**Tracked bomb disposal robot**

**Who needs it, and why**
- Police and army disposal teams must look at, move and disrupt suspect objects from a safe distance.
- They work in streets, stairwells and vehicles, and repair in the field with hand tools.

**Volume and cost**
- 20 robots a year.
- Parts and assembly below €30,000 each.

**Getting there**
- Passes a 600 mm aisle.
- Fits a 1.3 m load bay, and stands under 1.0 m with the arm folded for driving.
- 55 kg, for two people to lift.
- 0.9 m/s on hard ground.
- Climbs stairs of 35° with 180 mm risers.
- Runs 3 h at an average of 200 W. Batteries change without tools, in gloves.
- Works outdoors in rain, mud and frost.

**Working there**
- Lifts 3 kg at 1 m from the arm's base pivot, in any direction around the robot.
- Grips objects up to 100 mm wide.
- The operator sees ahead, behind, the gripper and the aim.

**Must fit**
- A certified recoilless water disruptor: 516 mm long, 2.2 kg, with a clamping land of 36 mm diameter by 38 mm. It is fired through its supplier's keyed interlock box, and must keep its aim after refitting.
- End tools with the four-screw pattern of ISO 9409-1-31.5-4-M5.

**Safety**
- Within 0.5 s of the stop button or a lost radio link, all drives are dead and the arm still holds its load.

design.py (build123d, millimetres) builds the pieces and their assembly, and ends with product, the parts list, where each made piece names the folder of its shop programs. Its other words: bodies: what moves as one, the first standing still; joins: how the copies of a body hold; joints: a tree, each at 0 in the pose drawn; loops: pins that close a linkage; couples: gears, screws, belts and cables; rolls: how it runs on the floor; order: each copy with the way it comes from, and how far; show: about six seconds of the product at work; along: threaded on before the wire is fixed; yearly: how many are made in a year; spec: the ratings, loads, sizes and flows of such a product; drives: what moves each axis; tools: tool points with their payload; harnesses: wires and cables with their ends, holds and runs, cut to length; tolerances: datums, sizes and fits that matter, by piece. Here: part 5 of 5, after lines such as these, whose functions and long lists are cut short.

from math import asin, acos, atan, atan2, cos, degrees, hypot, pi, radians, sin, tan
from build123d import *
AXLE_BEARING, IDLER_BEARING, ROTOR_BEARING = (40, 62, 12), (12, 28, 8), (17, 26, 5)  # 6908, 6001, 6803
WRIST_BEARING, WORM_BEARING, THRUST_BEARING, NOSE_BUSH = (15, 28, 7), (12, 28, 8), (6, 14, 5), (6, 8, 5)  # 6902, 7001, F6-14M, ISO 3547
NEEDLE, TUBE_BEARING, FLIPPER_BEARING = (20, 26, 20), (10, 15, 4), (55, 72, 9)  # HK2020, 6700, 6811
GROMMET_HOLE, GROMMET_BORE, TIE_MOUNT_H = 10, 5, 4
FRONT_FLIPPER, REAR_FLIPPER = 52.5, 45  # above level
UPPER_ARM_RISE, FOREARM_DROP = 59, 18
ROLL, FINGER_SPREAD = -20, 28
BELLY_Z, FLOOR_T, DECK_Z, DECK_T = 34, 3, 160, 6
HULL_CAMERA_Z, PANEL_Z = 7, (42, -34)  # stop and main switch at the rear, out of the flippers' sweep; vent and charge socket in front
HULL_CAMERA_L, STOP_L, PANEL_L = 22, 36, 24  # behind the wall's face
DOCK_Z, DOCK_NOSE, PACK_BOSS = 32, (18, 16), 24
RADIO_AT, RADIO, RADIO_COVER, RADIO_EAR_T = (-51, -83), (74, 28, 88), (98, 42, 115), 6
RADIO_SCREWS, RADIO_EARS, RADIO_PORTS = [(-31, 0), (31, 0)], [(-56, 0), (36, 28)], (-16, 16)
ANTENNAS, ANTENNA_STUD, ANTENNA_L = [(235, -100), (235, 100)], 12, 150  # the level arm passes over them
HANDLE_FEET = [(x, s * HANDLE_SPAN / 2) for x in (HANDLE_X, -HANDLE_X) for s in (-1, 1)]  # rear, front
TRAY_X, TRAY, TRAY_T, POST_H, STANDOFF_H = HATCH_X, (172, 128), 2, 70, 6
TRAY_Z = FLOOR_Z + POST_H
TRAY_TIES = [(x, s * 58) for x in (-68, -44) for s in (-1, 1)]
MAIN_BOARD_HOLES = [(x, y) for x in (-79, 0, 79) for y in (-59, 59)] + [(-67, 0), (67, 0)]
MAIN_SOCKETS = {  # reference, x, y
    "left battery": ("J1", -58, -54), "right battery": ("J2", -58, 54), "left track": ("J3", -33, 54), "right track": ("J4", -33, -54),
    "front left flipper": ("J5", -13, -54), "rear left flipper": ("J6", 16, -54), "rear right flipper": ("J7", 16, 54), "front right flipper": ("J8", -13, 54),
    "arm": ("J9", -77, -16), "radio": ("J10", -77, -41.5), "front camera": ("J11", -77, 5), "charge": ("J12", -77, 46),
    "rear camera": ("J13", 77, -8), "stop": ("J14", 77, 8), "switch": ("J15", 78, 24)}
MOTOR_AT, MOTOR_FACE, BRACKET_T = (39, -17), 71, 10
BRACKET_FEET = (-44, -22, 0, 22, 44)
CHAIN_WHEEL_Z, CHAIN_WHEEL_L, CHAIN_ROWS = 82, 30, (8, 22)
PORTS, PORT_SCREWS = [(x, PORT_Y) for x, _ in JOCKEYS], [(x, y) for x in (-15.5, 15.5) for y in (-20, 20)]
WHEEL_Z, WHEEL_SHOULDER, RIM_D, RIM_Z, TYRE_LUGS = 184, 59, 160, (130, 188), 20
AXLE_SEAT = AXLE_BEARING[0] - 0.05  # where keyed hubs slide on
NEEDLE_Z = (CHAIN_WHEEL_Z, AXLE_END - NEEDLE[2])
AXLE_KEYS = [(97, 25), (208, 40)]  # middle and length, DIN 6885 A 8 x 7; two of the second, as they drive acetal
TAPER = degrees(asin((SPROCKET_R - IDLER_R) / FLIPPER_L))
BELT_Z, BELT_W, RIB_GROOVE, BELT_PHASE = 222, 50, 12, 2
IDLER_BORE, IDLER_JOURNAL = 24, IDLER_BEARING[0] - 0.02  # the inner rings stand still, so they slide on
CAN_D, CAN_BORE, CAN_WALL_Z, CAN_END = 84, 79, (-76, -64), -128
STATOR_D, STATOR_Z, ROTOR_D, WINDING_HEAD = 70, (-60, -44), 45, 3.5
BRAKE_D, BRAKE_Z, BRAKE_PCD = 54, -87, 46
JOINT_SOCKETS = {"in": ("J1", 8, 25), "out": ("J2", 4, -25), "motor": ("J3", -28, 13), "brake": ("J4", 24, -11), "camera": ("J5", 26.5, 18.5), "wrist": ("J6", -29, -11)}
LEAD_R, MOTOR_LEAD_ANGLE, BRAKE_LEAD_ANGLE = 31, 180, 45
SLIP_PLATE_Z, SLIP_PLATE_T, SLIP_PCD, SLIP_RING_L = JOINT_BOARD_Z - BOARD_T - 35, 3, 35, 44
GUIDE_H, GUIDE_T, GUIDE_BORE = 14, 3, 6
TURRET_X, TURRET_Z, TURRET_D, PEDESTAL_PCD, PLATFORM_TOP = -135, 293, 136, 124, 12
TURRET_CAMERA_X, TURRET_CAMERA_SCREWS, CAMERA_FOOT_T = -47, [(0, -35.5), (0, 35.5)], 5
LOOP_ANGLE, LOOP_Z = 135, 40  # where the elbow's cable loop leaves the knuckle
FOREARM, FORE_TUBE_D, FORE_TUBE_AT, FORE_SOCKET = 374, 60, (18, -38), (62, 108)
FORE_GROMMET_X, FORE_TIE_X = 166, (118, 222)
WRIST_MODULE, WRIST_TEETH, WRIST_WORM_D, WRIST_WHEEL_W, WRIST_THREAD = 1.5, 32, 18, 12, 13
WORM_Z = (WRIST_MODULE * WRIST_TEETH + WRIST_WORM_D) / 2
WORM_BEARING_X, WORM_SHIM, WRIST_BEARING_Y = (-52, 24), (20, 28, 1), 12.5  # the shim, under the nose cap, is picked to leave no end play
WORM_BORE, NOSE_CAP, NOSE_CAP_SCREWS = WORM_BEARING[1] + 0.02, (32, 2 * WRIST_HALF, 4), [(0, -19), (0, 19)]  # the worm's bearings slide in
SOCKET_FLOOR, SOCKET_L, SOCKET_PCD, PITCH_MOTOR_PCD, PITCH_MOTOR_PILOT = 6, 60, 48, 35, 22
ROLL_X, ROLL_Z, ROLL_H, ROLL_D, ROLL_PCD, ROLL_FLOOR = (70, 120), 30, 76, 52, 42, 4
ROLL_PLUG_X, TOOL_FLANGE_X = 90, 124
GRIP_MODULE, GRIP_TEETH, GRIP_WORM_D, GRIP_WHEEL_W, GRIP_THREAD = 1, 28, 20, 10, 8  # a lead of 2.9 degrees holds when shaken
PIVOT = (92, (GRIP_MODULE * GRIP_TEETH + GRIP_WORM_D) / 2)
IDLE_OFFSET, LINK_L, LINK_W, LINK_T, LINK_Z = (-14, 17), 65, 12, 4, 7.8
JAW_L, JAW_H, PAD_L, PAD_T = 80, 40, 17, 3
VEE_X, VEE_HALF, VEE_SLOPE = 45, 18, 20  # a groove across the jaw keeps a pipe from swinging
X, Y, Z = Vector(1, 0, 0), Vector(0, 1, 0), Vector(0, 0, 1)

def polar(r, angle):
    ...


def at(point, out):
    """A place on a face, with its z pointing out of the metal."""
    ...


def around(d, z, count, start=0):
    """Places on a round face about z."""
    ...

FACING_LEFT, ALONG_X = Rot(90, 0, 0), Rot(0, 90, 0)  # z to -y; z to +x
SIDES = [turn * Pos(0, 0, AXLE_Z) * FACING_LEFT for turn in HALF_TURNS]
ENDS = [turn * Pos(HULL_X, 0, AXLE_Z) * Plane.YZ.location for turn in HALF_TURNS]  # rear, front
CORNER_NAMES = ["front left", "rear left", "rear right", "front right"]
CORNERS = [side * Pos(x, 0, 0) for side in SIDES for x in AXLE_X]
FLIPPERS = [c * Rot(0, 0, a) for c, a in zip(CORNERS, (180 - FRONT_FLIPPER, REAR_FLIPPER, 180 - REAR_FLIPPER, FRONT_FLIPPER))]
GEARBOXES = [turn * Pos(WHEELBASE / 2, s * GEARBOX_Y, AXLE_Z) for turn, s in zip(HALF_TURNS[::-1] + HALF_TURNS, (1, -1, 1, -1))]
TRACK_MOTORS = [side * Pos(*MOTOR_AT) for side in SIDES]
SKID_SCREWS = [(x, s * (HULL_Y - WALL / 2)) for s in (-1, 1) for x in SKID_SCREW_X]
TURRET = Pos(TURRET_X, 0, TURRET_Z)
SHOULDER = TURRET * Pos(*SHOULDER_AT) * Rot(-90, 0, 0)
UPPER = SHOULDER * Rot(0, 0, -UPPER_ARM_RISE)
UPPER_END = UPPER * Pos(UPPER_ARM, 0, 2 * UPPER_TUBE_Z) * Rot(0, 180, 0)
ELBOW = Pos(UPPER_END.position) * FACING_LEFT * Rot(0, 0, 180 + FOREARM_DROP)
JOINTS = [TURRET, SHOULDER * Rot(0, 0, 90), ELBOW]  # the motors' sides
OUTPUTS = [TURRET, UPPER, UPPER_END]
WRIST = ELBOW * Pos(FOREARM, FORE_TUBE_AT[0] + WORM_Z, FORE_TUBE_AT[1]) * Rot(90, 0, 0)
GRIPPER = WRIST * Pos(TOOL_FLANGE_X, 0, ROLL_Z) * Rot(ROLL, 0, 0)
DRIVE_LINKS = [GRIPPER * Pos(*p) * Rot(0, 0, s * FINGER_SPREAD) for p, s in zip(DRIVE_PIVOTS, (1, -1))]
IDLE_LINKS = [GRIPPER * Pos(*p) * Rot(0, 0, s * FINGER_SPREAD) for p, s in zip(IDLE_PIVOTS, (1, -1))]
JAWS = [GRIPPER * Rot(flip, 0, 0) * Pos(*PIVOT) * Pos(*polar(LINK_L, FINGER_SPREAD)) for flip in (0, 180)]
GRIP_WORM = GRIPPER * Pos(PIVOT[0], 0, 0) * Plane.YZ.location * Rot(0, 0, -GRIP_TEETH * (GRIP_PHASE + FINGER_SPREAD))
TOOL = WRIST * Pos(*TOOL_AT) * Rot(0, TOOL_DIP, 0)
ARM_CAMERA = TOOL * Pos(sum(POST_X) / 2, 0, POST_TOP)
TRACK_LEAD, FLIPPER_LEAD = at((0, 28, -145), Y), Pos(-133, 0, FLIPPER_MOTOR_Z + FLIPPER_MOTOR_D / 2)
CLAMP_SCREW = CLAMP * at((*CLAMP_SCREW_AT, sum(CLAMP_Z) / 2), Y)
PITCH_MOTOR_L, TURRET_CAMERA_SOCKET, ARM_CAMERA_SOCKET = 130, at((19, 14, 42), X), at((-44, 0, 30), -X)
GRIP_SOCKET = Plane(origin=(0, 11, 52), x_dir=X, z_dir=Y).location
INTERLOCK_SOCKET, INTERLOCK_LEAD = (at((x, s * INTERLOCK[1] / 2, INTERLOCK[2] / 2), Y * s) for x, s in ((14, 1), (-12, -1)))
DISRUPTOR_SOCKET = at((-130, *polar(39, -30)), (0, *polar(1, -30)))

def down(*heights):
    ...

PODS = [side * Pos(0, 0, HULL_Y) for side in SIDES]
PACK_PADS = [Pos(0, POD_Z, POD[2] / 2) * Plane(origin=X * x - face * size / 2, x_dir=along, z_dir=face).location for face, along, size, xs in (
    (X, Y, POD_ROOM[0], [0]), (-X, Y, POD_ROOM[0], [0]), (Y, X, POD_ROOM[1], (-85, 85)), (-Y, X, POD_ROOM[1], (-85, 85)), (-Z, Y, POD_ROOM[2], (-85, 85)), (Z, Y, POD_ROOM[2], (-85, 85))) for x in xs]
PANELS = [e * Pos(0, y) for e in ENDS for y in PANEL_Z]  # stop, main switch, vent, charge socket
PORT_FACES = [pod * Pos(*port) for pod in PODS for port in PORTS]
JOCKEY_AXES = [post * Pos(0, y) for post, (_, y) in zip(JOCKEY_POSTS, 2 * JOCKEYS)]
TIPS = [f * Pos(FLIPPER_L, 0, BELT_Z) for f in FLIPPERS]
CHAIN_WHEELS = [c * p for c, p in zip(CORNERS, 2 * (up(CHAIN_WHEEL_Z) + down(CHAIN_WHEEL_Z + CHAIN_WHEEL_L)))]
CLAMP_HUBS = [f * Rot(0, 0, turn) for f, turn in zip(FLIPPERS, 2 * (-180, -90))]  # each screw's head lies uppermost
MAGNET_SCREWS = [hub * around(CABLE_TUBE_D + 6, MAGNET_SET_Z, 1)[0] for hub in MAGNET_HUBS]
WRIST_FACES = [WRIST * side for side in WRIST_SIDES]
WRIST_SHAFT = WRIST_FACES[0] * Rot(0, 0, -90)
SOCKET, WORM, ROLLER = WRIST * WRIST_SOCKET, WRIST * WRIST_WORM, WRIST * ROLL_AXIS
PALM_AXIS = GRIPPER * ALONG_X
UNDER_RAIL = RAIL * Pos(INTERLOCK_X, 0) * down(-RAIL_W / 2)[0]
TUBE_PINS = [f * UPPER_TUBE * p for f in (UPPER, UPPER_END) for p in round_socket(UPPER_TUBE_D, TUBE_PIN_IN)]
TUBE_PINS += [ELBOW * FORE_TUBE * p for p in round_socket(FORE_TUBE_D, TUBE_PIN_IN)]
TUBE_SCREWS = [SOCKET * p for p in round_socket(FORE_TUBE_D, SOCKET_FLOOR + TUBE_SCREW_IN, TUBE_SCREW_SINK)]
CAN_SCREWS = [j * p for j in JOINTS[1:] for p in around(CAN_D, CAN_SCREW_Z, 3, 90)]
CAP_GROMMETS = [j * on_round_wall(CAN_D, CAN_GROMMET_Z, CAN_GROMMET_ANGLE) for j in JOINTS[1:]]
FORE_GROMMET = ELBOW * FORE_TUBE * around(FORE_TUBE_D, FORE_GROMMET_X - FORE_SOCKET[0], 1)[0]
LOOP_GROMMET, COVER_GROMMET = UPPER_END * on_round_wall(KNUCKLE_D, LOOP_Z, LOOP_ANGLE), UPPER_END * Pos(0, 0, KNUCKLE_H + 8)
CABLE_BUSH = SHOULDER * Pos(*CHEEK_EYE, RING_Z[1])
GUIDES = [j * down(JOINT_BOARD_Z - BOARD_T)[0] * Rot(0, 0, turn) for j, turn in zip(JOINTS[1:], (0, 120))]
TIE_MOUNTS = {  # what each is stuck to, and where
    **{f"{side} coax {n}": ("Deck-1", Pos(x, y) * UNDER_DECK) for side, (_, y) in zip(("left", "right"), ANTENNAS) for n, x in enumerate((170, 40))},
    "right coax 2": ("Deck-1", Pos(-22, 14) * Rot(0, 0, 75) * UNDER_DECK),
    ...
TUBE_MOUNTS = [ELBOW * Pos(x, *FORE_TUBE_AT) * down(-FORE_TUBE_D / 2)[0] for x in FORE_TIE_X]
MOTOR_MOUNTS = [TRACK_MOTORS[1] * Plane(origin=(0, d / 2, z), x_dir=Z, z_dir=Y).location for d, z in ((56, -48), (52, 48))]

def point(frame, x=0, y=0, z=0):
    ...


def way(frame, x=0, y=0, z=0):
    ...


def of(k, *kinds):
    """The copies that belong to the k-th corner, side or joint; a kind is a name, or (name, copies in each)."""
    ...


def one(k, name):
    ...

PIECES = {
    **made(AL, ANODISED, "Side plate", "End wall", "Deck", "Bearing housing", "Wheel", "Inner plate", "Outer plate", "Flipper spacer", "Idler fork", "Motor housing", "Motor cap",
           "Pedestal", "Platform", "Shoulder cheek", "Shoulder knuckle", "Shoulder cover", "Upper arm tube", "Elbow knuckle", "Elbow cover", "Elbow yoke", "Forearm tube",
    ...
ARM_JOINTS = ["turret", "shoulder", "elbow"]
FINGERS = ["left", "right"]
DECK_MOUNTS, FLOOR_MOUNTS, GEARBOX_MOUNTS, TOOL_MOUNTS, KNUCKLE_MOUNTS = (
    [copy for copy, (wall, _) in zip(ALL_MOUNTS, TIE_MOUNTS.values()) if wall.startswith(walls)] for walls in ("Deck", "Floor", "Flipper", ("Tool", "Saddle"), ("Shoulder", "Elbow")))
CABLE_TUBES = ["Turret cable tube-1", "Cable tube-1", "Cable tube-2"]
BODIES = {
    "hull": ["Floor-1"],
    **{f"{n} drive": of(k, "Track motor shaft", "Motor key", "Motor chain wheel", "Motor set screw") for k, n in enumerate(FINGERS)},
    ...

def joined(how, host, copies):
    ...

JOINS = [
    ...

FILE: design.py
    *[join for k in range(2) for join in (
        *joined("press", one(k, "Palm plate"), of(0, ("Pivot pin", 4))),
        *joined("press", one(k, "Drive pin"), of(k, "Grip worm wheel", ("Drive link", 2))),
        *joined("press", one(k, "Link pin"), of(k, ("Drive link", 2))),
        *joined("press", one(k + 2, "Link pin"), of(k, ("Idle link", 2))),
        *joined("glue", one(k, "Jaw"), of(k, ("Jaw pad", 3))))],
]


def hinge(name, on_body, moves, frame, limits=None):
    return {"name": name, "type": "hinge", "on": on_body, "moves": moves, "at": point(frame), "axis": way(frame, z=1), **({"range": list(limits)} if limits else {})}


ELBOW_OPEN = UPPER_ARM_RISE - FOREARM_DROP  # between upper arm and forearm
# Each range is that of its axis alone: the controller keeps the arm off hull and antennas, and the gripper off the disruptor.
JOINT_LIST = [
    *[hinge(f"{n} track", "hull", f"{n} drive", f * Pos(0, 0, MOTOR_FACE)) for n, f in zip(FINGERS, TRACK_MOTORS)],
    *[hinge(f"{n} wheel", "hull", f"{n} wheel", f * Pos(0, 0, sum(RIM_Z) / 2)) for n, f in zip(CORNER_NAMES, CORNERS)],
    *[hinge(f"{n} flipper", "hull", f"{n} flipper", f * Pos(0, 0, BELT_Z)) for n, f in zip(CORNER_NAMES, CORNERS)],
    *[hinge(f"{n} idler", f"{n} flipper", f"{n} idler", f) for n, f in zip(CORNER_NAMES, TIPS)],
    hinge("turret", "hull", "turret", TURRET),
    hinge("shoulder", "turret", "upper arm", SHOULDER * Rot(180, 0, 0), (-55 - UPPER_ARM_RISE, 176 - UPPER_ARM_RISE)),
    hinge("elbow", "upper arm", "forearm", ELBOW * Rot(180, 0, 0), (25 - ELBOW_OPEN, 260 - ELBOW_OPEN)),
    *[hinge(f"{n} rotor", body, f"{n} rotor", f * Pos(0, 0, CAN_WALL_Z[1])) for n, body, f in zip(ARM_JOINTS, ("hull", "turret", "forearm"), JOINTS)],
    hinge("wrist pitch", "forearm", "wrist", WRIST_FACES[1], (-90, 90)),
    hinge("wrist worm", "forearm", "wrist worm", WORM),
    hinge("wrist roll", "wrist", "palm", PALM_AXIS),
    hinge("grip", "palm", "left finger", DRIVE_LINKS[0], (-FINGER_SPREAD, 65 - FINGER_SPREAD)),
    hinge("right finger", "palm", "right finger", DRIVE_LINKS[1]),
    hinge("grip worm", "palm", "grip worm", GRIP_WORM),
    *[hinge(f"{n} idle links", "palm", f"{n} idle links", f) for n, f in zip(FINGERS, IDLE_LINKS)],
    *[hinge(f"{n} jaw", f"{n} finger", f"{n} jaw", f) for n, f in zip(FINGERS, JAWS)],
]

COUPLES = [
    *[{"follows": f"{n} wheel", "drive": f"{FINGERS[k // 2]} track", "between": [one(k, "Chain wheel"), one(k // 2, "Motor chain wheel")],
       "belt": one(k // 2, ("Long chain", "Short chain")[k % 2])} for k, n in enumerate(CORNER_NAMES)],
    *[{"follows": f"{n} idler", "drive": f"{n} wheel", "between": of(k, "Idler", "Track sprocket"), "belt": one(k, "Track belt")} for k, n in enumerate(CORNER_NAMES)],
    *[{"follows": f"{n} rotor", "drive": n, "ratio": ratio, "between": of(k, "Wave generator", "Reducer output"), "unit": True} for k, (n, ratio) in enumerate(zip(ARM_JOINTS, (-160, 160, -160)))],
    {"follows": "wrist worm", "drive": "wrist pitch", "ratio": WRIST_TEETH, "between": ["Wrist worm-1", "Wrist worm wheel-1"]},
    {"follows": "grip worm", "drive": "grip", "ratio": -GRIP_TEETH, "between": ["Grip worm-1", "Grip worm wheel-1"]},
    {"follows": "right finger", "drive": "grip worm", "ratio": 1 / GRIP_TEETH, "between": ["Grip worm wheel-2", "Grip worm-1"]},
]

# Arm joints: 1.1 N m, less 0.03 for the two lip seals, x 160 x 0.73 gives 125 lasting; at 0.19 N m/A the driver's 8 A give 174. Turret and elbow are set lower.
# Their reducer bears 87 N m at 2000 rpm, 140 on average and 229 at peaks: 125 at 533 rpm last 12 000 hours. Its rollers bear 156 N m of tilt, 468 at rest.
DRIVES = [
    *[{"joint": f"{n} track", "by": of(k, "Track motor", "Track motor shaft"), "rated": 20, "peak": 45, "speed": 630, "brake": True} for k, n in enumerate(FINGERS)],
    *[{"joint": f"{n} flipper", "by": of(k, "Flipper motor", "Flipper motor output"), "rated": 70, "peak": 120, "speed": 30, "brake": True} for k, n in enumerate(CORNER_NAMES)],
    {"joint": "turret", "by": of(0, "Stator", "Rotor"), "rated": 45, "peak": 120, "speed": 40, "brake": True},
    {"joint": "shoulder", "by": of(1, "Stator", "Rotor"), "rated": 125, "peak": 174, "speed": 20, "brake": True},
    {"joint": "elbow", "by": of(2, "Stator", "Rotor"), "rated": 75, "peak": 174, "speed": 30, "brake": True},
    {"joint": "wrist pitch", "by": ["Pitch motor-1", "Pitch motor shaft-1"], "rated": 20, "peak": 30, "speed": 30, "brake": True},
    {"joint": "wrist roll", "by": ["Roll actuator-1", "Tool flange-1"], "rated": 5.1, "peak": 11, "speed": 60, "brake": True},
    {"joint": "grip", "by": ["Grip motor-1", "Grip motor shaft-1"], "rated": 11, "peak": 14, "speed": 16, "brake": True},
]


# ---------------------------------------------------------------- order of assembly
def put(copies, frame=None, travel=40, x=0, y=0, z=0):
    """One step: the copies come along a direction of the frame, its +z if none is given."""
    step = {"put": [copies] if isinstance(copies, str) else copies}
    return step if frame is None else {**step, "from": way(frame, x, y, z or (0 if x or y else 1)), "travel": travel}


def each(copies, frames, travel=20):
    return [put(copy, frame, travel) for copy, frame in zip(copies, frames)]


def group(name, *steps):
    return {"group": name, "steps": list(steps)}


def rings(name, k):
    return of(k, f"{name} outer", f"{name} inner")


def track_motor_steps(k):
    f, name = TRACK_MOTORS[k], f"{FINGERS[k]} track drive"
    return [
        group(name, put(of(k, "Track motor", "Track motor shaft")), put(of(k, "Motor bracket"), f), put(of(k, ("Track motor screw", 4)), f), put(of(k, "Motor key"), f, x=1),
              put(of(k, "Motor chain wheel"), f), put(of(k, "Motor set screw"), f, y=1)),
        put("@" + name, f, 130, y=1), put(of(k, ("Bracket screw", len(BRACKET_FEET))), f, y=-1)]


def jockey_steps(k):
    f, name = JOCKEY_AXES[k], f"{CORNER_NAMES[k]} jockey"
    return [
        group(name, put(of(k, "Jockey roller")), *each(of(k, "Jockey washer", "Jockey post", "Jockey nut"), 3 * [f], 40)),
        put("@" + name, f, 130, y=1), put(of(k, ("Jockey post screw", 2)), f, y=-1)]


def side_steps(k):
    f, name = PODS[k], f"{FINGERS[k]} side"
    return [group(name, put(of(k, "Side plate")), put(of(k, ("Pod post", 2)), f), put(of(k, ("Pod post screw", 2)), f, z=-1)), put("@" + name, f, 20)]


def panel_steps(k, part):
    return [put(part, PANELS[k], 50), put(of(k, "Panel nut"), PANELS[k], z=-1)]


def port_steps(k):
    """A key in the jockey's stud lifts it to tension the chain, and tightens it."""
    return [put(of(k, kind), PORT_FACES[k], 20) for kind in ("Port gasket", "Port cover", ("Port screw", len(PORT_SCREWS)))]


def pack_steps(k):
    f, n, pads = PODS[k], FINGERS[k], of(k, ("Pack pad", len(PACK_PADS)))
    return [
        group(f"{n} lid", put(of(k, "Pod lid")), put(pads[-2:], f)),
        group(f"{n} pod", put(of(k, "Battery pod")), put(pads[:-2], f, 60, z=-1), put(of(k, "Battery"), f, 60, z=-1)),
        group(f"{n} pack", put(f"@{n} lid"), put(f"@{n} pod", f)),
        put(f"@{n} pack", f, 150), put(of(k, ("Pod screw", 2)), f)]


def axle_steps(k):
    """No press loads the balls: the outboard bearing goes onto the bare shaft by its inner ring, then into the housing by its outer ring.
    The inboard one follows under a flat drift on both rings, with shaft and housing on a stepped anvil; the seal comes last."""
    f, n = CORNERS[k], CORNER_NAMES[k]
    return [
        put(of(k, "Flipper motor", "Flipper motor output"), f, 130, y=1),
        group(f"{n} hollow shaft", put(of(k, "Sprocket shaft")), put(of(2 * k, "Needle bearing"), f, z=-1), put(of(2 * k + 1, "Needle bearing"), f),
              put(rings("Axle bearing", 2 * k + 1), f, 80, z=-1)),
        group(f"{n} axle", put(of(k, "Bearing housing")), put(f"@{n} hollow shaft", f, 80), put(rings("Axle bearing", 2 * k), f, 50, z=-1), put(of(k, "Axle seal"), f, 90),
              put(of(k, "Chain wheel key") + of(2 * k, "Wheel key"), f, x=1), put(of(2 * k + 1, "Wheel key"), f, x=-1),
              put(of(k, "Chain wheel"), f, z=-1), put(of(k, "Chain wheel set screw"), CHAIN_WHEELS[k], y=1)),
        put(f"@{n} axle", f), put(of(k, ("Housing screw", 6)), f)]


def flipper_steps(k):
    """The endless belt's rib can't pass the sprocket's rim: the sprocket slides on lying in the belt, with the idler drawn back."""
    f, n, inner_screws = FLIPPERS[k], CORNER_NAMES[k], of(k, ("Inner plate screw", 7))
    return [
        group(f"{n} road wheel", put(of(k, "Wheel")), put(rings("Flipper bearing", k), f), put(of(k, "Tyre"), f, 80)), put(f"@{n} road wheel", f, 110),
        group(f"{n} tip", put(of(k, "Idler")), put(rings("Idler bearing", 2 * k), f, z=-1), put(of(k, "Idler sleeve"), f), put(rings("Idler bearing", 2 * k + 1), f),
              put(of(2 * k, "Idler shim"), f, z=-1), put(of(2 * k + 1, "Idler shim"), f), put(of(k, "Idler fork"), f, 60, x=-1), put(of(k, "Idler axle"), f, 60), put(of(k, "Tension bolt"), f, x=-1)),
        group(f"{n} frame", put(of(k, "Inner plate")), put(of(k, ("Flipper spacer", 5)), f), put(inner_screws[:5], f, z=-1),
              put(f"@{n} tip", f, 60), put(inner_screws[5:], f, z=-1), put(of(k, ("Belt support", 2)), f, 60)),
        put(f"@{n} frame", f, 60), put(of(k, "Track sprocket"), f, 60), {"put": of(k, "Track belt"), "in_place": "wound"}, put(of(k, "Circlip"), f),
        group(f"{n} cover", put(of(k, "Hub cap")), put(of(k, "Flipper shaft"), f, z=-1), put(of(k, "Hub washer"), f), put(of(k, "Hub screw"), f),
              put(of(k, "Outer plate"), f, 260, z=-1), put(of(k, ("Hub cap screw", 6)), f, z=-1)),
        put(f"@{n} cover", f, 260), put(of(k, ("Outer plate screw", 7)), f),
        put(of(k, "Gearbox shim"), GEARBOXES[k], 110), put(of(k, ("Flipper motor screw", 4)), GEARBOXES[k], x=1), put(of(k, "Clamp screw"), CLAMP_HUBS[k] * CLAMP_SCREW)]


def joint_steps(k):
    """The rotor's bearings go in as the axles' do, and the code disc goes on when the shaft's end has done with the anvil."""
    f, n = JOINTS[k], ARM_JOINTS[k]
    return [
        group(f"{n} shaft", put(of(k, "Rotor shaft")), put(rings("Rotor bearing", 2 * k), f, z=-1), put(of(k, "Tube seal"), f), put(rings("Tube bearing", k), f, z=-1)),
        group(f"{n} seal", put(of(k, "Seal plate")), put(of(k, "Rotor seal"), f)),
        put(of(k, "Motor housing")), put(f"@{n} shaft", f, 70), put(rings("Rotor bearing", 2 * k + 1), f, z=-1),
        put(of(k, "Stator", "Rotor"), f, 50), put(f"@{n} seal", f), put(of(k, ("Board spacer", 3)), f, z=-1), put(of(k, "Brake", "Brake hub"), f, z=-1), put(of(k, ("Brake screw", 3)), f, z=-1),
        put(of(k, "Reducer case", "Reducer output", "Wave generator"), f), put(of(k, "Rotor encoder ring"), f, z=-1), put(CABLE_TUBES[k], f, 100, z=-1),
        put(of(k, "Joint board"), f, 50, z=-1), put(of(k, "Disc spacer"), f, 50, z=-1), put(of(k, "Output encoder ring"), f, 50, z=-1), put(of(k, "Encoder set screw"), MAGNET_SCREWS[k], 8)]


def cap_steps(k):
    """The plugs pass the cap's hole and go into the board with the cap held off; the slit grommet closes the hole last."""
    f = JOINTS[k + 1]
    return [put(of(k, "Cap O-ring"), f, z=-1), put(of(k, "Motor cap"), f, 70, z=-1), *each(of(k, ("Motor cap screw", 3)), CAN_SCREWS[3 * k:]), put(of(k, "Cap grommet"), CAP_GROMMETS[k])]


def finger_steps(k):
    f, name = GRIPPER, f"{FINGERS[k]} finger"
    return [
        group(name, put(of(2 * k + 1, "Drive link")), put(of(k, "Drive pin", "Link pin"), f), put(of(k, "Grip worm wheel"), f), put(of(k, "Jaw"), f, 50), put(of(2 * k, "Drive link"), f),
              put(of(k + 2, "Link pin"), f), put(of(2 * k + 1, "Idle link"), f, z=-1), put(of(2 * k, "Idle link"), f), *[put(pad, JAWS[k], y=-1) for pad in of(k, ("Jaw pad", 3))]),
        put("@" + name, JAWS[k], 70, y=1)]


WORLD = Pos()
PALM_SCREWS = [of(k, ("Palm screw", 6)) for k in range(2)]
ORDER = [
    put("Floor-1"), *[step for k in range(4) for step in jockey_steps(k)],
    *side_steps(0), *side_steps(1), put(of(0, ("End wall", 2)), WORLD, 130), put(of(0, ("Floor screw", 16)), WORLD, z=-1),
    *[put(of(k, ("Wall screw", 4)), SIDES[k]) for k in range(2)], put(of(0, ("Skid", 2)), WORLD, z=-1), put(of(0, ("Skid screw", len(SKID_SCREWS))), WORLD, z=-1),
    *[step for k, part in enumerate(of(0, "Main switch", "Vent", "Charge socket"), 1) for step in panel_steps(k, part)],
    *[put(of(k, kind), ENDS[k]) for k in range(2) for kind in ("Drive camera", ("Drive camera screw", 2))], put(FLOOR_MOUNTS, WORLD, 130),
    put(of(0, ("Tray post", 4)), WORLD, 130), put(of(0, ("Post screw", 4)), WORLD, z=-1),
    *[step for k in range(2) for step in track_motor_steps(k)], put(of(1, ("Tube tie mount", 2)), WORLD, 60),
    *[step for k, pod in enumerate(PODS) for step in (put(of(k, "Battery dock"), pod), put(of(k + 4, "Panel nut"), pod, 20, z=-1))],
    *[step for k in range(4) for step in axle_steps(k)],
    *[{"put": [chain], "in_place": "opened"} for chain in of(0, ("Short chain", 2), ("Long chain", 2))], *[step for k in range(4) for step in port_steps(k)],
    *[step for k in range(4) for step in flipper_steps(k)], *panel_steps(0, "Emergency stop button-1"), put(GEARBOX_MOUNTS, WORLD, 10, y=-1),
    group("tray", put("Tray-1"), put(of(0, ("Standoff", len(MAIN_BOARD_HOLES))), WORLD, z=-1)), put("@tray", WORLD, 70), put(of(0, ("Tray screw", 4)), WORLD),
    put("Main board-1", WORLD, 70), put(of(0, ("Main board screw", len(MAIN_BOARD_HOLES))), WORLD),

    group("turret drive", *joint_steps(0), put(of(0, ("Slip ring spacer", 3)), TURRET, z=-1), put("Slip ring plate-1", TURRET, z=-1), put(of(0, ("Slip plate screw", 3)), TURRET, z=-1),
          put(["Slip ring-1", "Slip ring rotor-1"], TURRET, z=-1), put(of(0, ("Slip ring screw", 3)), TURRET, z=-1), put("Pedestal-1", TURRET, 140), put(of(0, ("Reducer screw", 8)), TURRET, 130, z=-1)),
    group("deck", put("Deck-1"), put(DECK_MOUNTS, WORLD, z=-1), put("@turret drive", WORLD), put(of(0, ("Pedestal screw", 8)), WORLD, z=-1),
          put(of(0, ("Handle", 2)), WORLD), put(of(0, ("Handle screw", len(HANDLE_FEET))), WORLD, z=-1), put("Radio-1", WORLD), put(of(0, ("Radio screw", 2)), WORLD, z=-1),
          put("Radio cover-1", WORLD, 140), put(of(0, ("Radio cover screw", 2)), WORLD), put(of(0, ("Antenna", 2)), WORLD), put(of(0, ("Antenna nut", 2)), WORLD, z=-1)),
    put("@deck", WORLD, 60), put(of(0, ("Deck screw", 16)), WORLD),

    group("shoulder drive", *joint_steps(1), put("Cable guide-1", GUIDES[0]), put(of(0, ("Joint board screw", 3)), SHOULDER, z=-1)),
    group("platform", put("Platform-1"), put("Shoulder cheek-1", TURRET), put(of(0, ("Cheek screw", 4)), TURRET, z=-1),
          put("Turret camera-1", TURRET), put(of(0, ("Turret camera screw", 2)), TURRET, 70)),
    put("@platform", TURRET), put(of(0, ("Output screw", 6)), TURRET), put("Cable gland-1", TURRET), put("Cable bush-1", CABLE_BUSH, 13),
    put("@shoulder drive", SHOULDER, z=-1), put(of(1, ("Reducer screw", 8)), SHOULDER, z=-1),
    group("upper arm", put("Upper arm tube-1"), put("Shoulder knuckle-1", UPPER, 60, x=-1), put("Elbow knuckle-1", UPPER, 60, x=1), *each(of(0, ("Tube pin", 8)), TUBE_PINS),
          *each(KNUCKLE_MOUNTS, OUTPUTS[1:], 70)),
    put("@upper arm", SHOULDER), put(of(1, ("Output screw", 6)), SHOULDER, 90),
    group("elbow drive", *joint_steps(2), put("Cable guide-2", GUIDES[1]), put(of(1, ("Joint board screw", 3)), ELBOW, z=-1), put("Elbow yoke-1", ELBOW, 90), put(of(2, ("Reducer screw", 8)), ELBOW, 70, z=-1),
          put("Forearm tube-1", ELBOW, 60, x=1), *each(of(2, ("Tube pin", 4)), TUBE_PINS[8:]), put("Tube sleeve-1", ELBOW, 60, x=1), put("Grommet-1", FORE_GROMMET)),
    put("@elbow drive", ELBOW, z=-1), put(of(2, ("Output screw", 6)), ELBOW, 90),

    group("worm", put("Wrist worm-1"), put(rings("Worm bearing", 0), WORM, z=-1)),
    group("pitch drive", put("Wrist socket-1"), put(["Pitch motor-1", "Pitch motor shaft-1"], SOCKET, 90), put(of(0, ("Pitch motor screw", 4)), WORM)),
    group("wrist shaft", put("Wrist shaft-1"), put("Wrist key-1", WRIST_SHAFT, x=1), put("Wrist worm wheel-1", WRIST_SHAFT, 50)),
    group("roll drive", put("Roll housing-1"), put(["Roll actuator-1", "Tool flange-1"], ROLLER, 60), put(of(0, ("Roll actuator screw", 4)), ROLLER, z=-1),
          put("Gripper flange-1", ROLLER), put(of(0, ("Gripper screw", 4)), ROLLER)),
    group("tool bracket", put("Tool bracket-1"), put(of(0, ("Rail pin", 2)), TOOL, y=1)),
    group("wrist", put("Wrist housing-1"), put(rings("Wrist bearing", 1), WRIST_FACES[0], 50), put("@wrist shaft", WRIST_FACES[0], 70),
          {**put("@worm", SOCKET, 95), "lead": pi * WRIST_MODULE, "at": point(WORM)}, put(rings("Worm bearing", 1), WORM),
          put("@pitch drive", SOCKET), put(of(0, ("Wrist socket screw", 4)), SOCKET, 150), put("Worm shim-1", WORM), put("Nose cap-1", WORM), put(of(0, ("Nose cap screw", 2)), WORM),
          put(rings("Wrist bearing", 0), WRIST_FACES[0]), put("Wrist cover-1", WRIST_FACES[0]), put(of(0, ("Wrist cover screw", 4)), WRIST_FACES[0]),
          *[step for name in ("Wrist seal", "Wrist cheek", "Wrist cap", "Wrist cap screw") for step in each(of(0, (name, 2)), WRIST_FACES)],
          put("@roll drive", ROLLER, 60), *[put(of(k, ("Wrist cheek screw", 4)), WRIST_FACES[k]) for k in range(2)],
          put("@tool bracket", WRIST, 50), put("Bracket cap-1", WRIST, 50, z=-1), put(of(0, ("Bracket cap screw", 2)), WRIST, z=-1)),
    *each(of(0, ("Tube tie mount", 2)), TUBE_MOUNTS, 10), *cap_steps(0), *cap_steps(1),
    put("@wrist", WORM, 140), *each(of(0, ("Tube screw", 4)), TUBE_SCREWS),

    group("nose", put("Nose block-1"), put("Nose bush-1", PALM_AXIS, z=-1)),
    group("grip drive", put("Grip motor block-1"), put(["Grip motor-1", "Grip motor shaft-1"], PALM_AXIS, z=-1), put(of(0, ("Grip motor screw", 2)), PALM_AXIS), put("Thrust washer-1", PALM_AXIS),
          put("Grip worm-1", PALM_AXIS), put(rings("Thrust bearing", 0), PALM_AXIS), put("@nose", PALM_AXIS)),
    group("gripper", put("Palm plate-2"), put("@grip drive", GRIPPER), put(PALM_SCREWS[1][:4], GRIPPER, z=-1), put("Palm plate-1", GRIPPER), put(PALM_SCREWS[0][:4], GRIPPER),
          *finger_steps(0), *finger_steps(1), put(of(0, ("Pivot pin", 4)), GRIPPER)),
    put("@gripper", PALM_AXIS), put(PALM_SCREWS[0][4:], GRIPPER), put(PALM_SCREWS[1][4:], GRIPPER, z=-1),

    group("tool rail", put("Camera post-1"), put("Arm camera-1", TOOL), put(of(0, ("Arm camera screw", 2)), TOOL, z=-1), put("Tool rail-1", TOOL, x=-1),
          put(of(0, ("Camera post screw", 2)), TOOL, 60, x=1), put("Saddle-1", TOOL), put(of(0, ("Saddle screw", 2)), TOOL, z=-1),
          put("Interlock box-1", UNDER_RAIL), put(of(0, ("Interlock screw", 2)), UNDER_RAIL)),
    put("@tool rail", TOOL, y=1), put(of(0, ("Rail screw", 2)), TOOL, y=1),
    {"put": of(0, "Disruptor body", "Disruptor sleeve", "Disruptor barrel"), "path": [[19 * v for v in way(TOOL, z=1)], [90 * v for v in way(TOOL, y=1)]]},
    put("Saddle cap-1", TOOL), put(of(0, ("Saddle cap screw", 4)), TOOL), *each(TOOL_MOUNTS, [place for _, place in TIE_MOUNTS.values()][-6:-2], 10),

    put("Shoulder cover-1", UPPER), put(of(0, ("Knuckle cover screw", 4)), UPPER),
    put("Elbow cover-1", UPPER_END), put(of(1, ("Knuckle cover screw", 4)), UPPER_END), put("Cover grommet-1", UPPER_END), put("Loop grommet-1", LOOP_GROMMET),
    put("Hatch gasket-1", WORLD), put("Hatch-1", WORLD), put(of(0, ("Hatch screw", 8)), WORLD), *pack_steps(0), *pack_steps(1),
]


def flippers_at(rise):
    """All four flippers at one angle above level."""
    return dict(zip((f"{n} flipper" for n in CORNER_NAMES), (FRONT_FLIPPER - rise, rise - REAR_FLIPPER, REAR_FLIPPER - rise, rise - FRONT_FLIPPER)))


# ---------------------------------------------------------------- wiring
# Rails: two packs, 25.2 V, each through 20 A and a MOSFET that is a diode until the controller finds its pack the fuller, or level.
#   The charge socket reaches each pack through 5 A and a diode, so its contacts are dead.
#   +24V, 70 A contactor, closed after a precharge: each track 15 A (Mini-Fit), each flipper 5 A, the arm 10 A on two pairs (Micro-Fit).
#   On a joint board: its brake 0.315 A; the feed of wrist and gripper 4 A.
#   Main switch, 3 A: 12 V 2 A for radio, relays and PERMIT, 12 V 2 A for the four cameras, 3.3 V for the controller and its tilt sensor.
# Track, flipper, pitch, roll and grip motors have driver and encoder built in, and take +24V and CAN.
# Turret, shoulder, elbow: the joint board drives the stator (J3, 8 A peak) and the brake (J4), and carries both encoders.
# CAN has two segments, so that a fault on the arm leaves the robot driving. The hull's is terminated at both ends on the main board.
# The arm's bus runs from board to board, through the slip ring and the hollow shafts; the main board and the grip motor terminate it.
#   Each joint's lead is threaded through its tube at the bench, and keeps its plugs from then on: they pass every other hole on their way.
#   It is tied with shoulder and elbow at the middle of their ranges.
# Turret and arm camera share one pair of multidrop Ethernet, and send when addressed over it.
# The tool's pair, 12 V 0.5 A, goes to the disruptor's keyed interlock box. A relay holds it shorted, and its feed is off, until the radio's own
#   ARM output rises; the controller can only fire.
# Stop: the button, the main switch, or a timer that misses the controller's or the radio's pulses for 0.2 s, opens the contactor and drops PERMIT.
#   Without PERMIT each brake's feed opens at once, and each bridge goes off when its brake has closed, whatever the software does and the motors feed back.
CAN_PAIR = [("CANH", "AWG26 PTFE yellow", 0.05), ("CANL", "AWG26 PTFE green", 0.05)]
HULL_CAN_PAIR = [(f"HULL_{net}", size, amps) for net, size, amps in CAN_PAIR]
TOOL_PAIR = [("TOOL_A", "AWG26 PTFE brown", 0.5), ("TOOL_B", "AWG26 PTFE grey", 0.5)]
PERMIT_PAIR = [("PERMIT", "AWG24 PTFE violet", 0.02), ("GND", "AWG24 PTFE black", 0.02)]


def video_pair(name="VIDEO"):
    return [(f"{name}_A", "AWG26 PTFE white", 0.02), (f"{name}_B", "AWG26 PTFE blue", 0.02)]


def supply_pair(net, size, amps):
    return [(net, f"{size} {'red' if net != '+12V' else 'orange'}", amps), ("GND", f"{size} black", amps)]


def two_rows(*pairs):
    return [pair[row] for row in (0, 1) for pair in pairs]

ARM_BUS = two_rows(*2 * [supply_pair("+24V", "AWG20 PTFE", 5)], [("+12V", "AWG24 PTFE orange", 0.8), PERMIT_PAIR[0]], CAN_PAIR, video_pair(), TOOL_PAIR)
TRACK_BUS = two_rows(*2 * [supply_pair("+24V", "AWG18 silicone", 5.2)], PERMIT_PAIR, [(net, size.replace("26", "24"), amps) for net, size, amps in HULL_CAN_PAIR])
DRIVE_BUS = two_rows(supply_pair("+24V", "AWG20 PTFE", 3.6), PERMIT_PAIR, HULL_CAN_PAIR)
WRIST_FEED = supply_pair("+24V_WRIST", "AWG20 PTFE", 3.6)
HAND_BUS = two_rows(supply_pair("+24V_WRIST", "AWG22 PTFE", 1.8), CAN_PAIR)
CAMERA_BUS = supply_pair("+12V", "AWG26 PTFE", 0.4) + video_pair()
RADIO_LINES = [("LINK", "AWG26 PTFE violet", 0.01), ("ARM", "AWG26 PTFE brown", 0.01)]
RADIO_BUS = two_rows(*2 * [supply_pair("+12V_RADIO", "AWG26 PTFE", 0.45)], HULL_CAN_PAIR, video_pair(), video_pair("FRONT"), RADIO_LINES, video_pair("REAR")[::-1])
PHASES = [(net, f"AWG20 PTFE {colour}", 4.1) for net, colour in zip("UVW", ("brown", "black", "grey"))]


def wires(bus, start, end, pins=None, first=1, **renamed):
    """Pin for pin, or from the pins named to those from the first on."""
    return [[renamed.get(net, net), f"{start}.{pins[k] if pins else k + 1}", f"{end}.{k + first}", size, amps] for k, (net, size, amps) in enumerate(bus)]


def main_socket(name, **more):
    return {"board": "Main board-1", "ref": MAIN_SOCKETS[name][0], **more}


def over(name, z, x=0, y=0):
    return [TRAY_X + MAIN_SOCKETS[name][1] + x, MAIN_SOCKETS[name][2] + y, z]


def joint_socket(k, name, **more):
    return {"board": one(k, "Joint board"), "ref": JOINT_SOCKETS[name][0], **more}


def end(copy, frame, by="lead", **more):
    return {"on": copy, "by": by, "at": point(frame), "out": way(frame, z=1), "row": way(frame, x=1), **more}


def gripped(copy, frame, z, **more):
    return {"by": copy, "at": point(frame, z=z), "along": way(frame, z=1), **more}


def tied(copy, frame, **more):
    return {"tie": copy, "at": point(frame), "along": way(frame, x=1), **more}


def guided(k):
    return tied(one(k, "Cable guide"), GUIDES[k] * Pos(0, 0.5, GUIDE_H + 2) * ALONG_X)


def inline(frame, mates):
    return {"body": "upper arm", "by": "Micro-Fit 2x6", "at": point(frame), "out": way(frame, z=1), "row": way(frame, x=1), "mates": mates, "after": "Output screw-13"}


def mounted(name, d, **more):
    return tied(one(list(TIE_MOUNTS).index(name), "Tie mount"), TIE_MOUNTS[name][1] * Pos(0, 0, TIE_MOUNT_H + d / 2), **more)


def harness(name, after, ends, runs, wire_list, **holds):
    """The wires of CAN, video and tool go in twisted pairs."""
    singles, pairs = [], {}
    for wire in wire_list:
        net, (start, pin), (finish, to_pin), (size, colour) = wire[0], wire[1].split("."), wire[2].split("."), wire[3].rsplit(" ", 1)
        if net.endswith(("CANH", "CANL", "_A", "_B")):
            pair = pairs.setdefault((net[:-1], start, finish), {"kind": f"2x{size} flex twisted pair", "d": 1.7, "from": start, "to": finish, "cores": []})
            pair["cores"].append([net, pin, to_pin, colour, wire[4]])
        else:
            singles.append(wire)
    return {"name": name.capitalize(), "after": after, "ends": ends, "holds": holds, "runs": runs, "wires": singles, "cables": list(pairs.values())}


def sleeved(*via):
    return {"via": list(via), "cover": "braid"}


def sealed(*via):
    """Outside: a jacket of soft heat-shrink, blocked with its adhesive at each end and branch, on which glands and grommets seal."""
    return {"via": list(via), "cover": "shrink"}


def fused(name):
    return {"+24V": f"+24V_{MAIN_SOCKETS[name][0]}"}


def battery_harness(k):
    name, s = f"{FINGERS[k]} battery", 2 * k - 1
    return harness(name, "Main board screw-1", {"dock": end(one(k, "Battery dock"), PODS[k] * Pos(0, DOCK_Z) * down(-PANEL_L)[0]), "plug": main_socket(name)},
                   [["dock", 90, [6, 76 * s, 128], [21, 63 * s, 143], over(name, 154, -10, 2 * s), "plug"]],
                   wires(supply_pair(f"PACK{k + 1}", "AWG14 silicone", 20)[::-1], "dock", "plug"))


def track_harness(k):
    name = f"{FINGERS[k]} track"
    holds = [{}, {"tie": tied("Tray-1", Pos(TRAY_X + TRAY_TIES[0][0], -69, 111))}][k]
    via = [[85, [46, 76, 135], over(name, 150, -8, 10)], [90, [-24, -72, 118], "tie", 85, [62, -76, 128], over(name, 150, 0, -12)]][k]
    return harness(name, "Main board screw-1", {"motor": end(one(k, "Track motor"), TRACK_MOTORS[k] * Pos(0, 0, MOTOR_FACE) * TRACK_LEAD), "plug": main_socket(name)},
                   [["motor", *via, "plug"]], wires(TRACK_BUS, "plug", "motor", **fused(name)), **holds)


def flipper_harness(k):
    name, s, front = f"{CORNER_NAMES[k]} flipper", 1 if k > 1 else -1, k in (0, 3)
    holds = {"tie": tied("Tray-1", Pos(TRAY_X + TRAY_TIES[2][0], 66.2 * s, TRAY_Z)),
             "track": tied(one(2 + k // 2, "Tube tie mount"), Pos(point(MOTOR_MOUNTS[k // 2], z=TIE_MOUNT_H + 2)))} if front else {}
    via = [80, [-90, 48 * s, 106], "track", 110, [14, 67 * s, 108], "tie", 75, [85, 71 * s, 120]] if front else [90, [109, 60 * s, 101], [116, 73 * s, 122]]
    return harness(name, "Tray screw-1", {"motor": end(one(k, "Flipper motor"), GEARBOXES[k] * FLIPPER_LEAD), "plug": main_socket(name, keyed="label and length", after="Main board screw-1")},
                   [sleeved("motor", *via, over(name, 142, 0, 9 * s), "plug")], wires(DRIVE_BUS, "plug", "motor", **fused(name)), **holds)


def antenna_harness(k):
    holds = {f"tie {n}": mounted(f"{FINGERS[k]} coax {n}", 2.5) for n in range(2 + k)}
    via = [[115, [-30, -104, 147]], [125, [0, 84, 149], "tie 2", 120, [-35, -45, 142], [-35, -68, 129]]][k]
    angled = [{"exit": [0.5, -0.87, 0]}, {}][k]  # above the chain
    ends = {"antenna": end(one(k, "Antenna"), Pos(*ANTENNAS[k]) * around(7, DECK_Z - ANTENNA_STUD - 3, 1, 180)[0]),
            "radio": end("Radio-1", Pos(*RADIO_AT) * Pos(RADIO_PORTS[k], 0) * down(DECK_Z)[0], "SMA", **angled)}
    return {**harness(f"{FINGERS[k]} antenna", "Antenna nut-1", ends, [["antenna", 63, "tie 0", 133, "tie 1", *via, "radio"]], [], **holds),
            "cables": [{"kind": "coax RG316", "d": 2.5, "from": "antenna", "to": "radio", "amps": 0.2}]}


def joint_harnesses(k):
    f, n, after = JOINTS[k], ARM_JOINTS[k], one(k, "Output encoder ring")
    return [
        harness(f"{n} motor", after,
                {"stator": end(one(k, "Stator"), f * Pos(*polar(LEAD_R, MOTOR_LEAD_ANGLE)) * down(STATOR_Z[0] - WINDING_HEAD)[0]), "plug": joint_socket(k, "motor", fitted_in_place=True)},
                [["stator", 80, point(f, -LEAD_R, 0, -80), point(f, -LEAD_R, 1, -108), point(f, -30, -6, -119), "plug"]], wires(PHASES, "plug", "stator")),
        harness(f"{n} brake", after, {"brake": end(one(k, "Brake"), f * around(BRAKE_D, BRAKE_Z + 6, 1, BRAKE_LEAD_ANGLE)[0]), "plug": joint_socket(k, "brake")},
                [["brake", 45, point(f, *polar(LEAD_R + 2, BRAKE_LEAD_ANGLE), -92), point(f, 24, 17, -109), "plug"]],
                wires([("+24V_BRAKE", "AWG26 PTFE red", 0.2), ("BRAKE", "AWG26 PTFE violet", 0.2)], "plug", "brake"))]


CAMERA_LEADS = [e * at((0, HULL_CAMERA_Z + 8, -HULL_CAMERA_L), Y - Z) for e in ENDS]
ARM_PLUGS = UPPER_END * Plane(origin=(*polar(31, -135), 26), x_dir=Z, z_dir=Y - X).location  # where the shoulder's lead meets the elbow's
ALIKE = {"keyed": "both bus sockets are wired alike"}
THREADED = {**ALIKE, "fitted_in_place": True}
HARNESSES = [
    *map(battery_harness, range(2)), *map(track_harness, range(2)), *map(flipper_harness, range(4)), *map(antenna_harness, range(2)),
    *[h for k in range(3) for h in joint_harnesses(k)],
    harness("front wall", "Main board screw-1",
            {"camera": end("Drive camera-2", CAMERA_LEADS[1]), "socket": end("Charge socket-1", PANELS[3] * down(-PANEL_L)[0]),
             "video": main_socket("front camera"), "charge": main_socket("charge")},
            [["camera", 44, "high", 115, [-190, 10, 112], "tie"], ["socket", 38, "low", 115, [-190, 8, 62], "tie"], sleeved("tie", 150, [-70, 26, 106], "fork"),
             ["fork", 60, over("front camera", 132, -9), "video"], ["fork", 65, over("charge", 140, -9), "charge"]],
            wires(CAMERA_BUS, "video", "camera", VIDEO_A="FRONT_A", VIDEO_B="FRONT_B") + wires(supply_pair("CHARGE", "AWG20 PTFE", 4), "charge", "socket"),
            high=mounted("front high", 3), low=mounted("front low", 3), tie=tied("Flipper motor-4", Pos(-150, 31.4, 85.6)), fork={"at": [-10, 22, 110], "along": [1, 0, 0]}),
    harness("rear wall", "Main board screw-1",
            {"camera": end("Drive camera-1", CAMERA_LEADS[0]), "button": end("Emergency stop button-1", PANELS[0] * down(-STOP_L)[0]),
             "video": main_socket("rear camera"), "stop": main_socket("stop")},
            [["camera", 44, "tie"], ["button", 25, "tie"], ["tie", 75, over("rear camera", 136, 10), "video"], ["tie", 75, over("stop", 140, 10), "stop"]],
            wires(CAMERA_BUS, "video", "camera", VIDEO_A="REAR_A", VIDEO_B="REAR_B") + wires([("+12V_RADIO", "AWG24 PTFE red", 0.9), ("STOP", "AWG24 PTFE violet", 0.9)], "stop", "button"),
            tie=mounted("rear high", 3.6)),
    harness("main switch", "Main board screw-1", {"switch": end("Main switch-1", PANELS[1] * down(-PANEL_L)[0]), "plug": main_socket("switch")},
            [["switch", 38, "low", 75, "riser", 80, over("switch", 144, 10), "plug"]],
            wires([("LOGIC", "AWG20 PTFE red", 1.8), ("ON", "AWG20 PTFE brown", 1.8)], "plug", "switch"), low=mounted("rear low", 3), riser=mounted("rear riser", 3)),
    harness("radio", "Antenna-1", {"radio": end("Radio-1", Pos(*RADIO_AT) * down(DECK_Z)[0], "Micro-Fit 2x7"), "plug": main_socket("radio", after="@deck")},
            [["radio", 95, [-51, -70, 136], [-46, -44, 134], "tie", 48, over("radio", 146, -11), "plug"]], wires(RADIO_BUS, "plug", "radio"), tie=mounted("radio", 4.4)),
    harness("turret feed", "Slip ring screw-1", {"turret": joint_socket(0, "in", **ALIKE), "plug": main_socket("arm", after="@deck")},
            [["turret", 95, point(TURRET, 12, -31, -130), point(TURRET, 28, -28, -148), "tie", 110, [-35, -10, 138], over("arm", 143, -11), "plug"]],
            wires(ARM_BUS, "plug", "turret", **{"+24V": "+24V_J9>+24V"}), tie=mounted("turret feed", 5, after="Antenna-1")),
    harness("slip ring", "Slip ring screw-1", {"ring": end("Slip ring-1", TURRET * down(SLIP_PLATE_Z - SLIP_PLATE_T - SLIP_RING_L)[0]), "plug": joint_socket(0, "out", **ALIKE)},
            [["ring", 115, point(TURRET, 4, 15, -189), point(TURRET, 8, 31, -170), point(TURRET, 8, 31, -130), "plug"]], wires(ARM_BUS, "plug", "ring")),
    # The slip ring's lead is threaded through the turret's tube first; its plug, the camera's branch and their jacket go on after, at the bench.
    harness("turret", "Slip ring screw-1",
            {"ring": end("Slip ring rotor-1", TURRET * Pos(0, 0, SLIP_PLATE_Z)), "plug": joint_socket(1, "in", after="Cap O-ring-1", **THREADED),
             "video": joint_socket(1, "camera", after="Cap O-ring-1", fitted_in_place=True),
             "camera": end("Turret camera-1", TURRET * Pos(TURRET_CAMERA_X, 0, PLATFORM_TOP) * TURRET_CAMERA_SOCKET, "M5 4", exit=[0, -1, 0], after="Cable bush-1", fitted_in_place=True)},
            [["ring", 160, "gland"], sealed("gland", 58, "eye"), sealed("camera", 61, "eye"), sealed("eye", 165, point(TURRET, 14, -112, 42), point(TURRET, 46, -143, 38), "grommet"),
             ["grommet", 60, point(JOINTS[1], 20, -8, -120), "plug"], ["grommet", 46, point(JOINTS[1], 25, -6, -116), "video"]],
            wires(ARM_BUS, "ring", "plug") + wires(CAMERA_BUS, "video", "camera"),
            gland=gripped("Cable gland-1", TURRET, PLATFORM_TOP + 18, after="Cable gland-1"), eye=gripped("Cable bush-1", CABLE_BUSH, -5, after="Cable bush-1"),
            grommet=gripped("Cap grommet-1", CAP_GROMMETS[0], -1, after="Cap grommet-1")),
    harness("upper arm", "Joint board screw-1",
            {"shoulder": joint_socket(1, "out", **THREADED), "plug": inline(ARM_PLUGS * down(0)[0], "Elbow.plug")},
            [["shoulder", 40, point(JOINTS[1], 2, 12, -121), "inlet", 295, point(UPPER, z=-60), point(UPPER, z=45), point(UPPER, -12, 6, 72), point(UPPER, -24, 22, 48),
              point(UPPER, -8, 37, 22), "lower"],
             sleeved("lower", 410, point(UPPER, 56, 8, 30), point(UPPER_END, 56, -8, 30), "upper"), ["upper", 39, "plug"]], wires(ARM_BUS, "shoulder", "plug"),
            inlet=guided(0), lower=mounted("shoulder", 5.4, after="Output screw-7"), upper=mounted("elbow", 5.4, after="Output screw-13")),
    # The elbow's lead goes out through the cover and back in at the knuckle's side, and is plugged with the cover held off.
    harness("elbow", "Joint board screw-4", {"plug": inline(ARM_PLUGS, "Upper arm.plug"), "elbow": joint_socket(2, "in", **THREADED)},
            [["plug", 60, point(UPPER_END, -30, 12, 35), "side"],
             sealed("side", 145, *[point(UPPER_END, *polar(r, LOOP_ANGLE), z) for r, z in ((70, 62), (52, 92), (18, 98))], "cover"),
             ["cover", 210, point(ELBOW, z=0), "outlet", 40, point(ELBOW, 4, -12, -121), "elbow"]], wires(ARM_BUS, "plug", "elbow"), outlet=guided(1),
            side=gripped("Loop grommet-1", LOOP_GROMMET, -2, after="Loop grommet-1"), cover=gripped("Cover grommet-1", COVER_GROMMET, -2, after="Cover grommet-1")),
    # The pitch motor's lead lies in a loop in the tube, long enough to be plugged at the tube's mouth.
    harness("forearm", "Cap O-ring-2",
            {"elbow": joint_socket(2, "out", **ALIKE), "feed": joint_socket(2, "wrist"),
             "pitch": end("Pitch motor-1", SOCKET * Pos(0, 0, SOCKET_FLOOR + PITCH_MOTOR_L), "Micro-Fit 2x4", fitted_in_place=True),
             "roll": end("Roll actuator-1", WRIST * at((ROLL_PLUG_X, -ROLL_D / 2, ROLL_Z), -Y), "M8 4", exit=way(WRIST, x=-1), after="@wrist"),
             "camera": end("Arm camera-1", ARM_CAMERA * ARM_CAMERA_SOCKET, "M5 4", after="@tool rail"),
             "tool": end("Interlock box-1", UNDER_RAIL * INTERLOCK_SOCKET, "M5 3", exit=way(TOOL, x=-1, z=0.3), after="@tool rail")},
            [["elbow", 47, point(ELBOW, 16, 17, -120), "grommet"], ["feed", 80, point(ELBOW, -18, 12, -121), point(ELBOW, 10, 9, -121), "grommet"],
             sealed("grommet", 100, "near"), sealed("near", 59, "tube"),
             sleeved("tube", 210, *[point(ELBOW, x, FORE_TUBE_AT[0], FORE_TUBE_AT[1] + z) for x, z in ((145, -14), (100, -16), (82, 0), (100, 16), (140, 8))], "pitch"),
             sealed("near", 112, point(ELBOW, FORE_GROMMET_X, 6, -69), "far", 75, "bracket", 200, point(WRIST, 0, -56, 10), "roll"), sealed("far", 146, "crown"),
             sealed("crown", 98, point(WRIST, -74, 35, 148), point(WRIST, -52, 51, 138), "rail", 96, "saddle", 135, point(ARM_CAMERA, -88, -8, 4), "camera"),
             sealed("crown", 80, point(WRIST, -72, 33, 122), point(WRIST, -58, 44, 120), "tool")],
            wires(WRIST_FEED, "feed", "pitch") + wires(CAN_PAIR, "elbow", "pitch", (4, 10), 3) + wires(HAND_BUS, "pitch", "roll", (5, 7, 6, 8))
            + wires(CAMERA_BUS, "elbow", "camera", (3, 8, 5, 11)) + wires(TOOL_PAIR, "elbow", "tool", (6, 12)),
            grommet=gripped("Cap grommet-2", CAP_GROMMETS[1], -1, after="Cap grommet-2"), tube=gripped("Grommet-1", FORE_GROMMET, -1),
            **{name: tied(one(k, "Tube tie mount"), TUBE_MOUNTS[k] * Pos(0, 0, TIE_MOUNT_H + 3)) for k, name in enumerate(("near", "far"))},
            **{name: mounted(name, 4) for name in ("bracket", "crown", "rail", "saddle")}),
    {**harness("disruptor", "Saddle cap screw-1", {"box": end("Interlock box-1", UNDER_RAIL * INTERLOCK_LEAD), "plug": end("Disruptor body-1", TOOL * DISRUPTOR_SOCKET, "M8 3")},
               [["box", 110, point(TOOL, -110, 60, -78), "plug"]], []),
     "cables": [{"kind": "2x0.14 screened cable", "d": 3, "from": "box", "to": "plug", "cores": [["A", "1", "1", "brown", 0.5], ["B", "2", "2", "blue", 0.5]]}]},
    harness("gripper", "@gripper", {"flange": end("Tool flange-1", PALM_AXIS), "motor": end("Grip motor-1", PALM_AXIS * GRIP_SOCKET * Pos(0, 0, -2), "M8 4", exit=way(GRIPPER, x=-1))},
            [sealed("flange", 58, point(GRIPPER, 15, 5), point(GRIPPER, 23, 14), "motor")], wires(HAND_BUS, "flange", "motor")),
]

product = {
    "name": "Tracked bomb disposal robot",
    "yearly": 20,
    "pieces": PIECES,
    "bodies": BODIES,
    "joins": JOINS,
    "joints": JOINT_LIST,
    "loops": [{"between": [f"{n} jaw", f"{n} idle links"], "at": point(f, LINK_L), "axis": way(f, z=1)} for n, f in zip(FINGERS, IDLE_LINKS)],
    "couples": COUPLES,
    "drives": DRIVES,
    # On stairs and soft ground it runs on the belts' cleats too, and all four corners are driven
    "rolls": {"along": [-1, 0, 0], "wheels": [[f"{n} wheel", one(k, "Tyre")] for k, n in enumerate(CORNER_NAMES)], "driven_by": "rear left wheel"},
    "tools": [{"on": "Jaw pad-1", "at": point(JAWS[0], (VEE_X - VEE_HALF + JAW_L) / 2, -PIVOT[1]), "payload_kg": 3}],
    "order": ORDER,
    "harnesses": HARNESSES,
    "show": [
        {"move": {"left track": 180, "right track": -180}, "seconds": 1.2},
        {"move": {**flippers_at(-TAPER), "grip": 35, "wrist roll": -ROLL}, "seconds": 1},
        {"move": {"shoulder": 80, "elbow": 62, "wrist pitch": -25}, "seconds": 1.5},
        {"move": {"grip": -10}, "seconds": 0.5},
        {"move": {"shoulder": 35, "elbow": 70, "wrist pitch": -15}, "seconds": 1},
        {"move": {"turret": 60, "wrist roll": 90}, "seconds": 1.3},
    ],
    "tolerances": {
        "Sprocket shaft": {"features": [*({"at": [0, 0, z + NEEDLE[2] / 2], "size": "JS6"} for z in NEEDLE_Z),
                                        *({"at": [0, AXLE_SEAT / 2, z], "size": "h7"} for z, _ in AXLE_KEYS)]},
        "Idler axle": {"features": [{"at": [IDLER_JOURNAL / 2, 0, 0], "size": "js6"}]},
        "Wrist housing": {"features": [{"at": [x + WORM_BEARING[2] / 2, 0, WORM_Z + WORM_BORE / 2], "size": "JS6"} for x in WORM_BEARING_X[:1]]},
        "Chain wheel": {"features": [{"at": [-AXLE_BEARING[0] / 2, 0, CHAIN_ROWS[0]], "size": "H8"}]},
        "Wheel": {"features": [{"at": [0, AXLE_BEARING[0] / 2, RIM_Z[1]], "size": "H8"}]},
        "Track sprocket": {"features": [{"at": [0, AXLE_BEARING[0] / 2, 0], "size": "H9"}]},
        "together": [["Upper arm tube", "Shoulder knuckle"], ["Upper arm tube", "Elbow knuckle"], ["Forearm tube", "Elbow yoke"]]},
    "spec": {"grams": 55000,
             "volts": 25.2, "watts": 200, "run_hours": 3, "use": "outdoor",
             "loads": [*({"on": copy, "newtons": 300, "way": [0, 0, 1]} for copy in of(0, ("Handle", 2))),  # a bearer at each
                       {"on": "Arm camera-1", "newtons": 150, "way": [0, 1, 0]},
                       *({"joint": d["joint"], "newton_metres": d["rated"]} for d in DRIVES if d["joint"] in ("front left flipper", "shoulder", "wrist pitch"))]},
}
